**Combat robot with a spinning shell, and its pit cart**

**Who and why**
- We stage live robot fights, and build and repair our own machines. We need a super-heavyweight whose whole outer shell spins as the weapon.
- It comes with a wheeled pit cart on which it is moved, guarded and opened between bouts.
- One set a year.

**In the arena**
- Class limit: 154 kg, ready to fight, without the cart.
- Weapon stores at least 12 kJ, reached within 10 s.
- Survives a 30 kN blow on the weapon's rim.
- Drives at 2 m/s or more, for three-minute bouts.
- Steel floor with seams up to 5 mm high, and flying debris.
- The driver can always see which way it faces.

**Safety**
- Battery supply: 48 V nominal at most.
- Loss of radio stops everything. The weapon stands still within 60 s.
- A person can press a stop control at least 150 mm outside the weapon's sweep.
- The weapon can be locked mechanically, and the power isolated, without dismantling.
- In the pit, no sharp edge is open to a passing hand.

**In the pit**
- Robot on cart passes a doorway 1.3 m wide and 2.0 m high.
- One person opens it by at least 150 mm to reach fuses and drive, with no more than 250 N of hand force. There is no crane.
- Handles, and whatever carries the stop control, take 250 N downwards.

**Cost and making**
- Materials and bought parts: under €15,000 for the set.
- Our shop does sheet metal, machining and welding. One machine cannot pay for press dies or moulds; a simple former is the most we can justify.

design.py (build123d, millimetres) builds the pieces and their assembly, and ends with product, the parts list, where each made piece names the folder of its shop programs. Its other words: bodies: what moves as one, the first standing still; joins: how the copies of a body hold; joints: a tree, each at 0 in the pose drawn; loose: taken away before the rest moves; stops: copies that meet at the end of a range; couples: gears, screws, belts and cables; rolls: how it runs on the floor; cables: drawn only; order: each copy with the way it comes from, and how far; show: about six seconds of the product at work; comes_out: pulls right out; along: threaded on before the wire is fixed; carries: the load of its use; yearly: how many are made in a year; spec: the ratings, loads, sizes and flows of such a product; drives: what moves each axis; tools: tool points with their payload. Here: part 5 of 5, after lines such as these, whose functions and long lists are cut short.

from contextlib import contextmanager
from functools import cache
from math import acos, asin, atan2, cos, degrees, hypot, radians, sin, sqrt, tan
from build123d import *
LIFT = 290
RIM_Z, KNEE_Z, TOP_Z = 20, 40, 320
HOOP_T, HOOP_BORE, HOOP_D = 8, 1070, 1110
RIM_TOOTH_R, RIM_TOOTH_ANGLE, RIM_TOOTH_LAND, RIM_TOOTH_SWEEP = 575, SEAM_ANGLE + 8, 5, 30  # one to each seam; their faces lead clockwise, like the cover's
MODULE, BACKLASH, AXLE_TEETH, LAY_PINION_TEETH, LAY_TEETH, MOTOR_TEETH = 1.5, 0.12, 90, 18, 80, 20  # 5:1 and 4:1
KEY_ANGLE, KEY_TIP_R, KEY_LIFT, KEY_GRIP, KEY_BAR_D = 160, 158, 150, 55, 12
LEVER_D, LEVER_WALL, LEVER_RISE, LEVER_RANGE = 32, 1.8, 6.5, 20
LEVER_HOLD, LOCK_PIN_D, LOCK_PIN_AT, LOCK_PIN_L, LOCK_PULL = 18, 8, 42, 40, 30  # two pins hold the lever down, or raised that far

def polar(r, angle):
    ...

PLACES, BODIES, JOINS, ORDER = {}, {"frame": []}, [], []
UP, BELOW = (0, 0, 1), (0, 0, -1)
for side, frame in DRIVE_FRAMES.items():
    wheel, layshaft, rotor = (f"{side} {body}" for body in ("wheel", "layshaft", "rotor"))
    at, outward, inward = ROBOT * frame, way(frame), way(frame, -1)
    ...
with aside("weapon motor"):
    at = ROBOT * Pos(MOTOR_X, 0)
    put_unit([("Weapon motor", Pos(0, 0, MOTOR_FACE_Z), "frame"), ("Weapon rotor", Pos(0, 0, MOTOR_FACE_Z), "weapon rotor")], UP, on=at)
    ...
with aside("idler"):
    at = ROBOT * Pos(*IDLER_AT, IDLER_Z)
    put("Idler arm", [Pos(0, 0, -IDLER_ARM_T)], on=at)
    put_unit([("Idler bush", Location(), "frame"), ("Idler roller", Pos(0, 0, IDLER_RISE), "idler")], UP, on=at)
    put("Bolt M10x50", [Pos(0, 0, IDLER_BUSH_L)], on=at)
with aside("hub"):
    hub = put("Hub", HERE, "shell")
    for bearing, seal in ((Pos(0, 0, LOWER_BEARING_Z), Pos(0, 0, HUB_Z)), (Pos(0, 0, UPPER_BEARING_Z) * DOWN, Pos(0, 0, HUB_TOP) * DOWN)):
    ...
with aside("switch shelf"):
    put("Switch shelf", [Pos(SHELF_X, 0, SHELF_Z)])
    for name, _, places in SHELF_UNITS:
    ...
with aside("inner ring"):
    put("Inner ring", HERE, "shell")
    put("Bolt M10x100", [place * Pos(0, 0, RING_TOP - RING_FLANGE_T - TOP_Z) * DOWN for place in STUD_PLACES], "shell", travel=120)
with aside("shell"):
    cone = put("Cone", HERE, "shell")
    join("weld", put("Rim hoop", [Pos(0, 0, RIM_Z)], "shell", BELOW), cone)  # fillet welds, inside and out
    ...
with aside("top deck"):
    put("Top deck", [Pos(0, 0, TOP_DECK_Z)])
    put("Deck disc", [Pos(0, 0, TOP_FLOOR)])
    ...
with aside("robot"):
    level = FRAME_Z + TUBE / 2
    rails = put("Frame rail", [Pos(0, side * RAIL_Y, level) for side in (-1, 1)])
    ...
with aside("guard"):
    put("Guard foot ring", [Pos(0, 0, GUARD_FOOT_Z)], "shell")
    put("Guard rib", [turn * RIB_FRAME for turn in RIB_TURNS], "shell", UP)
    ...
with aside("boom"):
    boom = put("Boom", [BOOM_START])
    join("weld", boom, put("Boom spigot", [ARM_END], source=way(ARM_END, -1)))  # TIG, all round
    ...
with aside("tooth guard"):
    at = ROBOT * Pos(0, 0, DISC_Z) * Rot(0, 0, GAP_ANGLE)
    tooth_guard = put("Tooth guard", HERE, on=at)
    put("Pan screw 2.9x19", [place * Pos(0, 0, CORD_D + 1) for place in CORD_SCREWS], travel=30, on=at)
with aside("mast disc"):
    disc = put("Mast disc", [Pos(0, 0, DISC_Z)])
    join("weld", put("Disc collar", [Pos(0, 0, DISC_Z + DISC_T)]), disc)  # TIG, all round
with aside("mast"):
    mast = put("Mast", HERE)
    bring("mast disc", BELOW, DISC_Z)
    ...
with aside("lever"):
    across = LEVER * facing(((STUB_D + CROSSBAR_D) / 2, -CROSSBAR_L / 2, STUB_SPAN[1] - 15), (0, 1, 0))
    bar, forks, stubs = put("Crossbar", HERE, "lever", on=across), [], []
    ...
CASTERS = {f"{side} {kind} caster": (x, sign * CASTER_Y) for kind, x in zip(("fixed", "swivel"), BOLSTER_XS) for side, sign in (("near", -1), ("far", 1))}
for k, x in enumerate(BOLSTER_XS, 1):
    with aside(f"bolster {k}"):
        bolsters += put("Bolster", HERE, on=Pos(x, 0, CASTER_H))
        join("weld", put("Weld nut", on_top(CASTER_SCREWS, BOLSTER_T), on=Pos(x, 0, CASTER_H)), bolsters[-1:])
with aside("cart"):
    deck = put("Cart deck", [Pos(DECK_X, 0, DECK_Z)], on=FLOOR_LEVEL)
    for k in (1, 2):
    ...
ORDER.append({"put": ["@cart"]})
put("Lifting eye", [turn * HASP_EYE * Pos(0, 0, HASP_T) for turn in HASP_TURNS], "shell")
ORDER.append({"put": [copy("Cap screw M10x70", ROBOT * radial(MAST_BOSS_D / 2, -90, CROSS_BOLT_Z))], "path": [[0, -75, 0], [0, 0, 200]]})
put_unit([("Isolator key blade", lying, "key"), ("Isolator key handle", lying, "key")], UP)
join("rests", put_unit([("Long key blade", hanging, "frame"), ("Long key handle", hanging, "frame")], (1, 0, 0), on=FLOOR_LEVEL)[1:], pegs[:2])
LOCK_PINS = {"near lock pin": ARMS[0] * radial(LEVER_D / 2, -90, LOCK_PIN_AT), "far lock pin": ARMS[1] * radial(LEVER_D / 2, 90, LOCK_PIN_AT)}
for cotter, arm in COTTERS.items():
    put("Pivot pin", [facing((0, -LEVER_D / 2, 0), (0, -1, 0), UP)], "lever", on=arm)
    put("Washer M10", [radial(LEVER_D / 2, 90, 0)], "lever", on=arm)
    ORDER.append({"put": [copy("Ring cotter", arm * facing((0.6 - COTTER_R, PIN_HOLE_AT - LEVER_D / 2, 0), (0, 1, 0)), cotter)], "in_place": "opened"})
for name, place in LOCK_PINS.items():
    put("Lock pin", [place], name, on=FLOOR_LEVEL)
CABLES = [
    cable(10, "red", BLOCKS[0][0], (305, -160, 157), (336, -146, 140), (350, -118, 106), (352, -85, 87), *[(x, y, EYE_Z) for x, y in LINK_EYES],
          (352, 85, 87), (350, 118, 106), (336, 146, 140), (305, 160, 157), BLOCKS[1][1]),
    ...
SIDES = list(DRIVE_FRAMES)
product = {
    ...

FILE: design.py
    "stops": [{"joint": "lever", "at": 0, "between": ["Lever fork-1", "Pivot plate-1"]}, {"joint": "lever", "at": LEVER_RANGE, "between": ["Lever tube-1", "Tooth guard-1"]}],
    "couples": [
        {"follows": "weapon rotor", "drive": "shell", "between": ["Motor pulley-1", "Shell pulley-1"], "belt": "Belt-1"},
        {"follows": "idler", "drive": "shell", "between": ["Idler roller-1", "Shell pulley-1"], "belt": "Belt-2", "crossed": True},  # it runs on the belts' backs
        *[{"follows": f"{side} layshaft", "drive": f"{side} wheel", "ratio": -AXLE_TEETH / LAY_PINION_TEETH, "between": [f"Layshaft-{k}", f"Axle gear-{k}"]} for k, side in enumerate(SIDES, 1)],
        *[{"follows": f"{side} rotor", "drive": f"{side} layshaft", "ratio": -LAY_TEETH / MOTOR_TEETH, "between": [f"Motor pinion-{k}", f"Lay gear-{k}"]} for k, side in enumerate(SIDES, 1)],
    ],
    "drives": [
        # 15 N m at 120 A and 32 N m at the 250 A limit, through 360:65 at 92%; 600 rpm, clockwise. The three belts slip at 35 N m on the motor.
        {"joint": "shell", "by": ["Weapon motor-1", "Weapon rotor-1"], "rated": 75, "peak": 160, "speed": 3600, "brake": False},
        # 1.3 N m at 30 A and 3 N m at the 70 A limit, through 20:1 at 92%; 230 rpm, 2.4 m/s
        *[{"joint": f"{side} wheel", "by": [f"Drive motor-{k}", f"Drive rotor-{k}"], "rated": 24, "peak": 55, "speed": 1380, "brake": False} for k, side in enumerate(SIDES, 1)],
    ],
    "tools": [{"on": "Rim hoop-1", "at": [*polar(RIM_TOOTH_R, RIM_TOOTH_ANGLE), LIFT + RIM_Z + HOOP_T / 2], "payload_kg": 0}],  # the teeth strike; nothing is carried
    "rolls": {"along": [1, 0, 0], "wheels": [[name, next(c for c in BODIES[name] if "tread" in c)] for name in CASTERS]},
    "cables": CABLES,
    "order": ORDER,
    "carries": [{"on": ["Hook-1", "Hook-3"], "newtons": 500}],  # cone and guard, linked by their eyes to the hooks above them
    "show": [
        {"move": {"roll": 300, "key": KEY_LIFT, **dict.fromkeys(LOCK_PINS, LOCK_PULL)}, "seconds": 1.2},
        {"move": {"lever": LEVER_HOLD}, "seconds": 0.7},
        {"move": dict.fromkeys(LOCK_PINS, 0), "seconds": 0.3},
        {"move": {**dict.fromkeys(LOCK_PINS, LOCK_PULL), "left wheel": 360, "right wheel": 360}, "seconds": 0.4},
        {"move": {"lever": 0, "left wheel": 720, "right wheel": 720}, "seconds": 0.7},
        {"move": {**dict.fromkeys(LOCK_PINS, 0), "shell": -180, "left wheel": 1440, "right wheel": 0}, "seconds": 1.1},
        {"move": {"shell": -1080, "left wheel": 2520, "right wheel": 1080}, "seconds": 2.2, "steady": True},
    ],
    "spec": {"grams": 208500, "volts": 48, "loads": [{"on": name, "newtons": 250, "way": list(BELOW)} for name in ("Crossbar-1", "Tip knob-1")]},  # a hand's full force
}
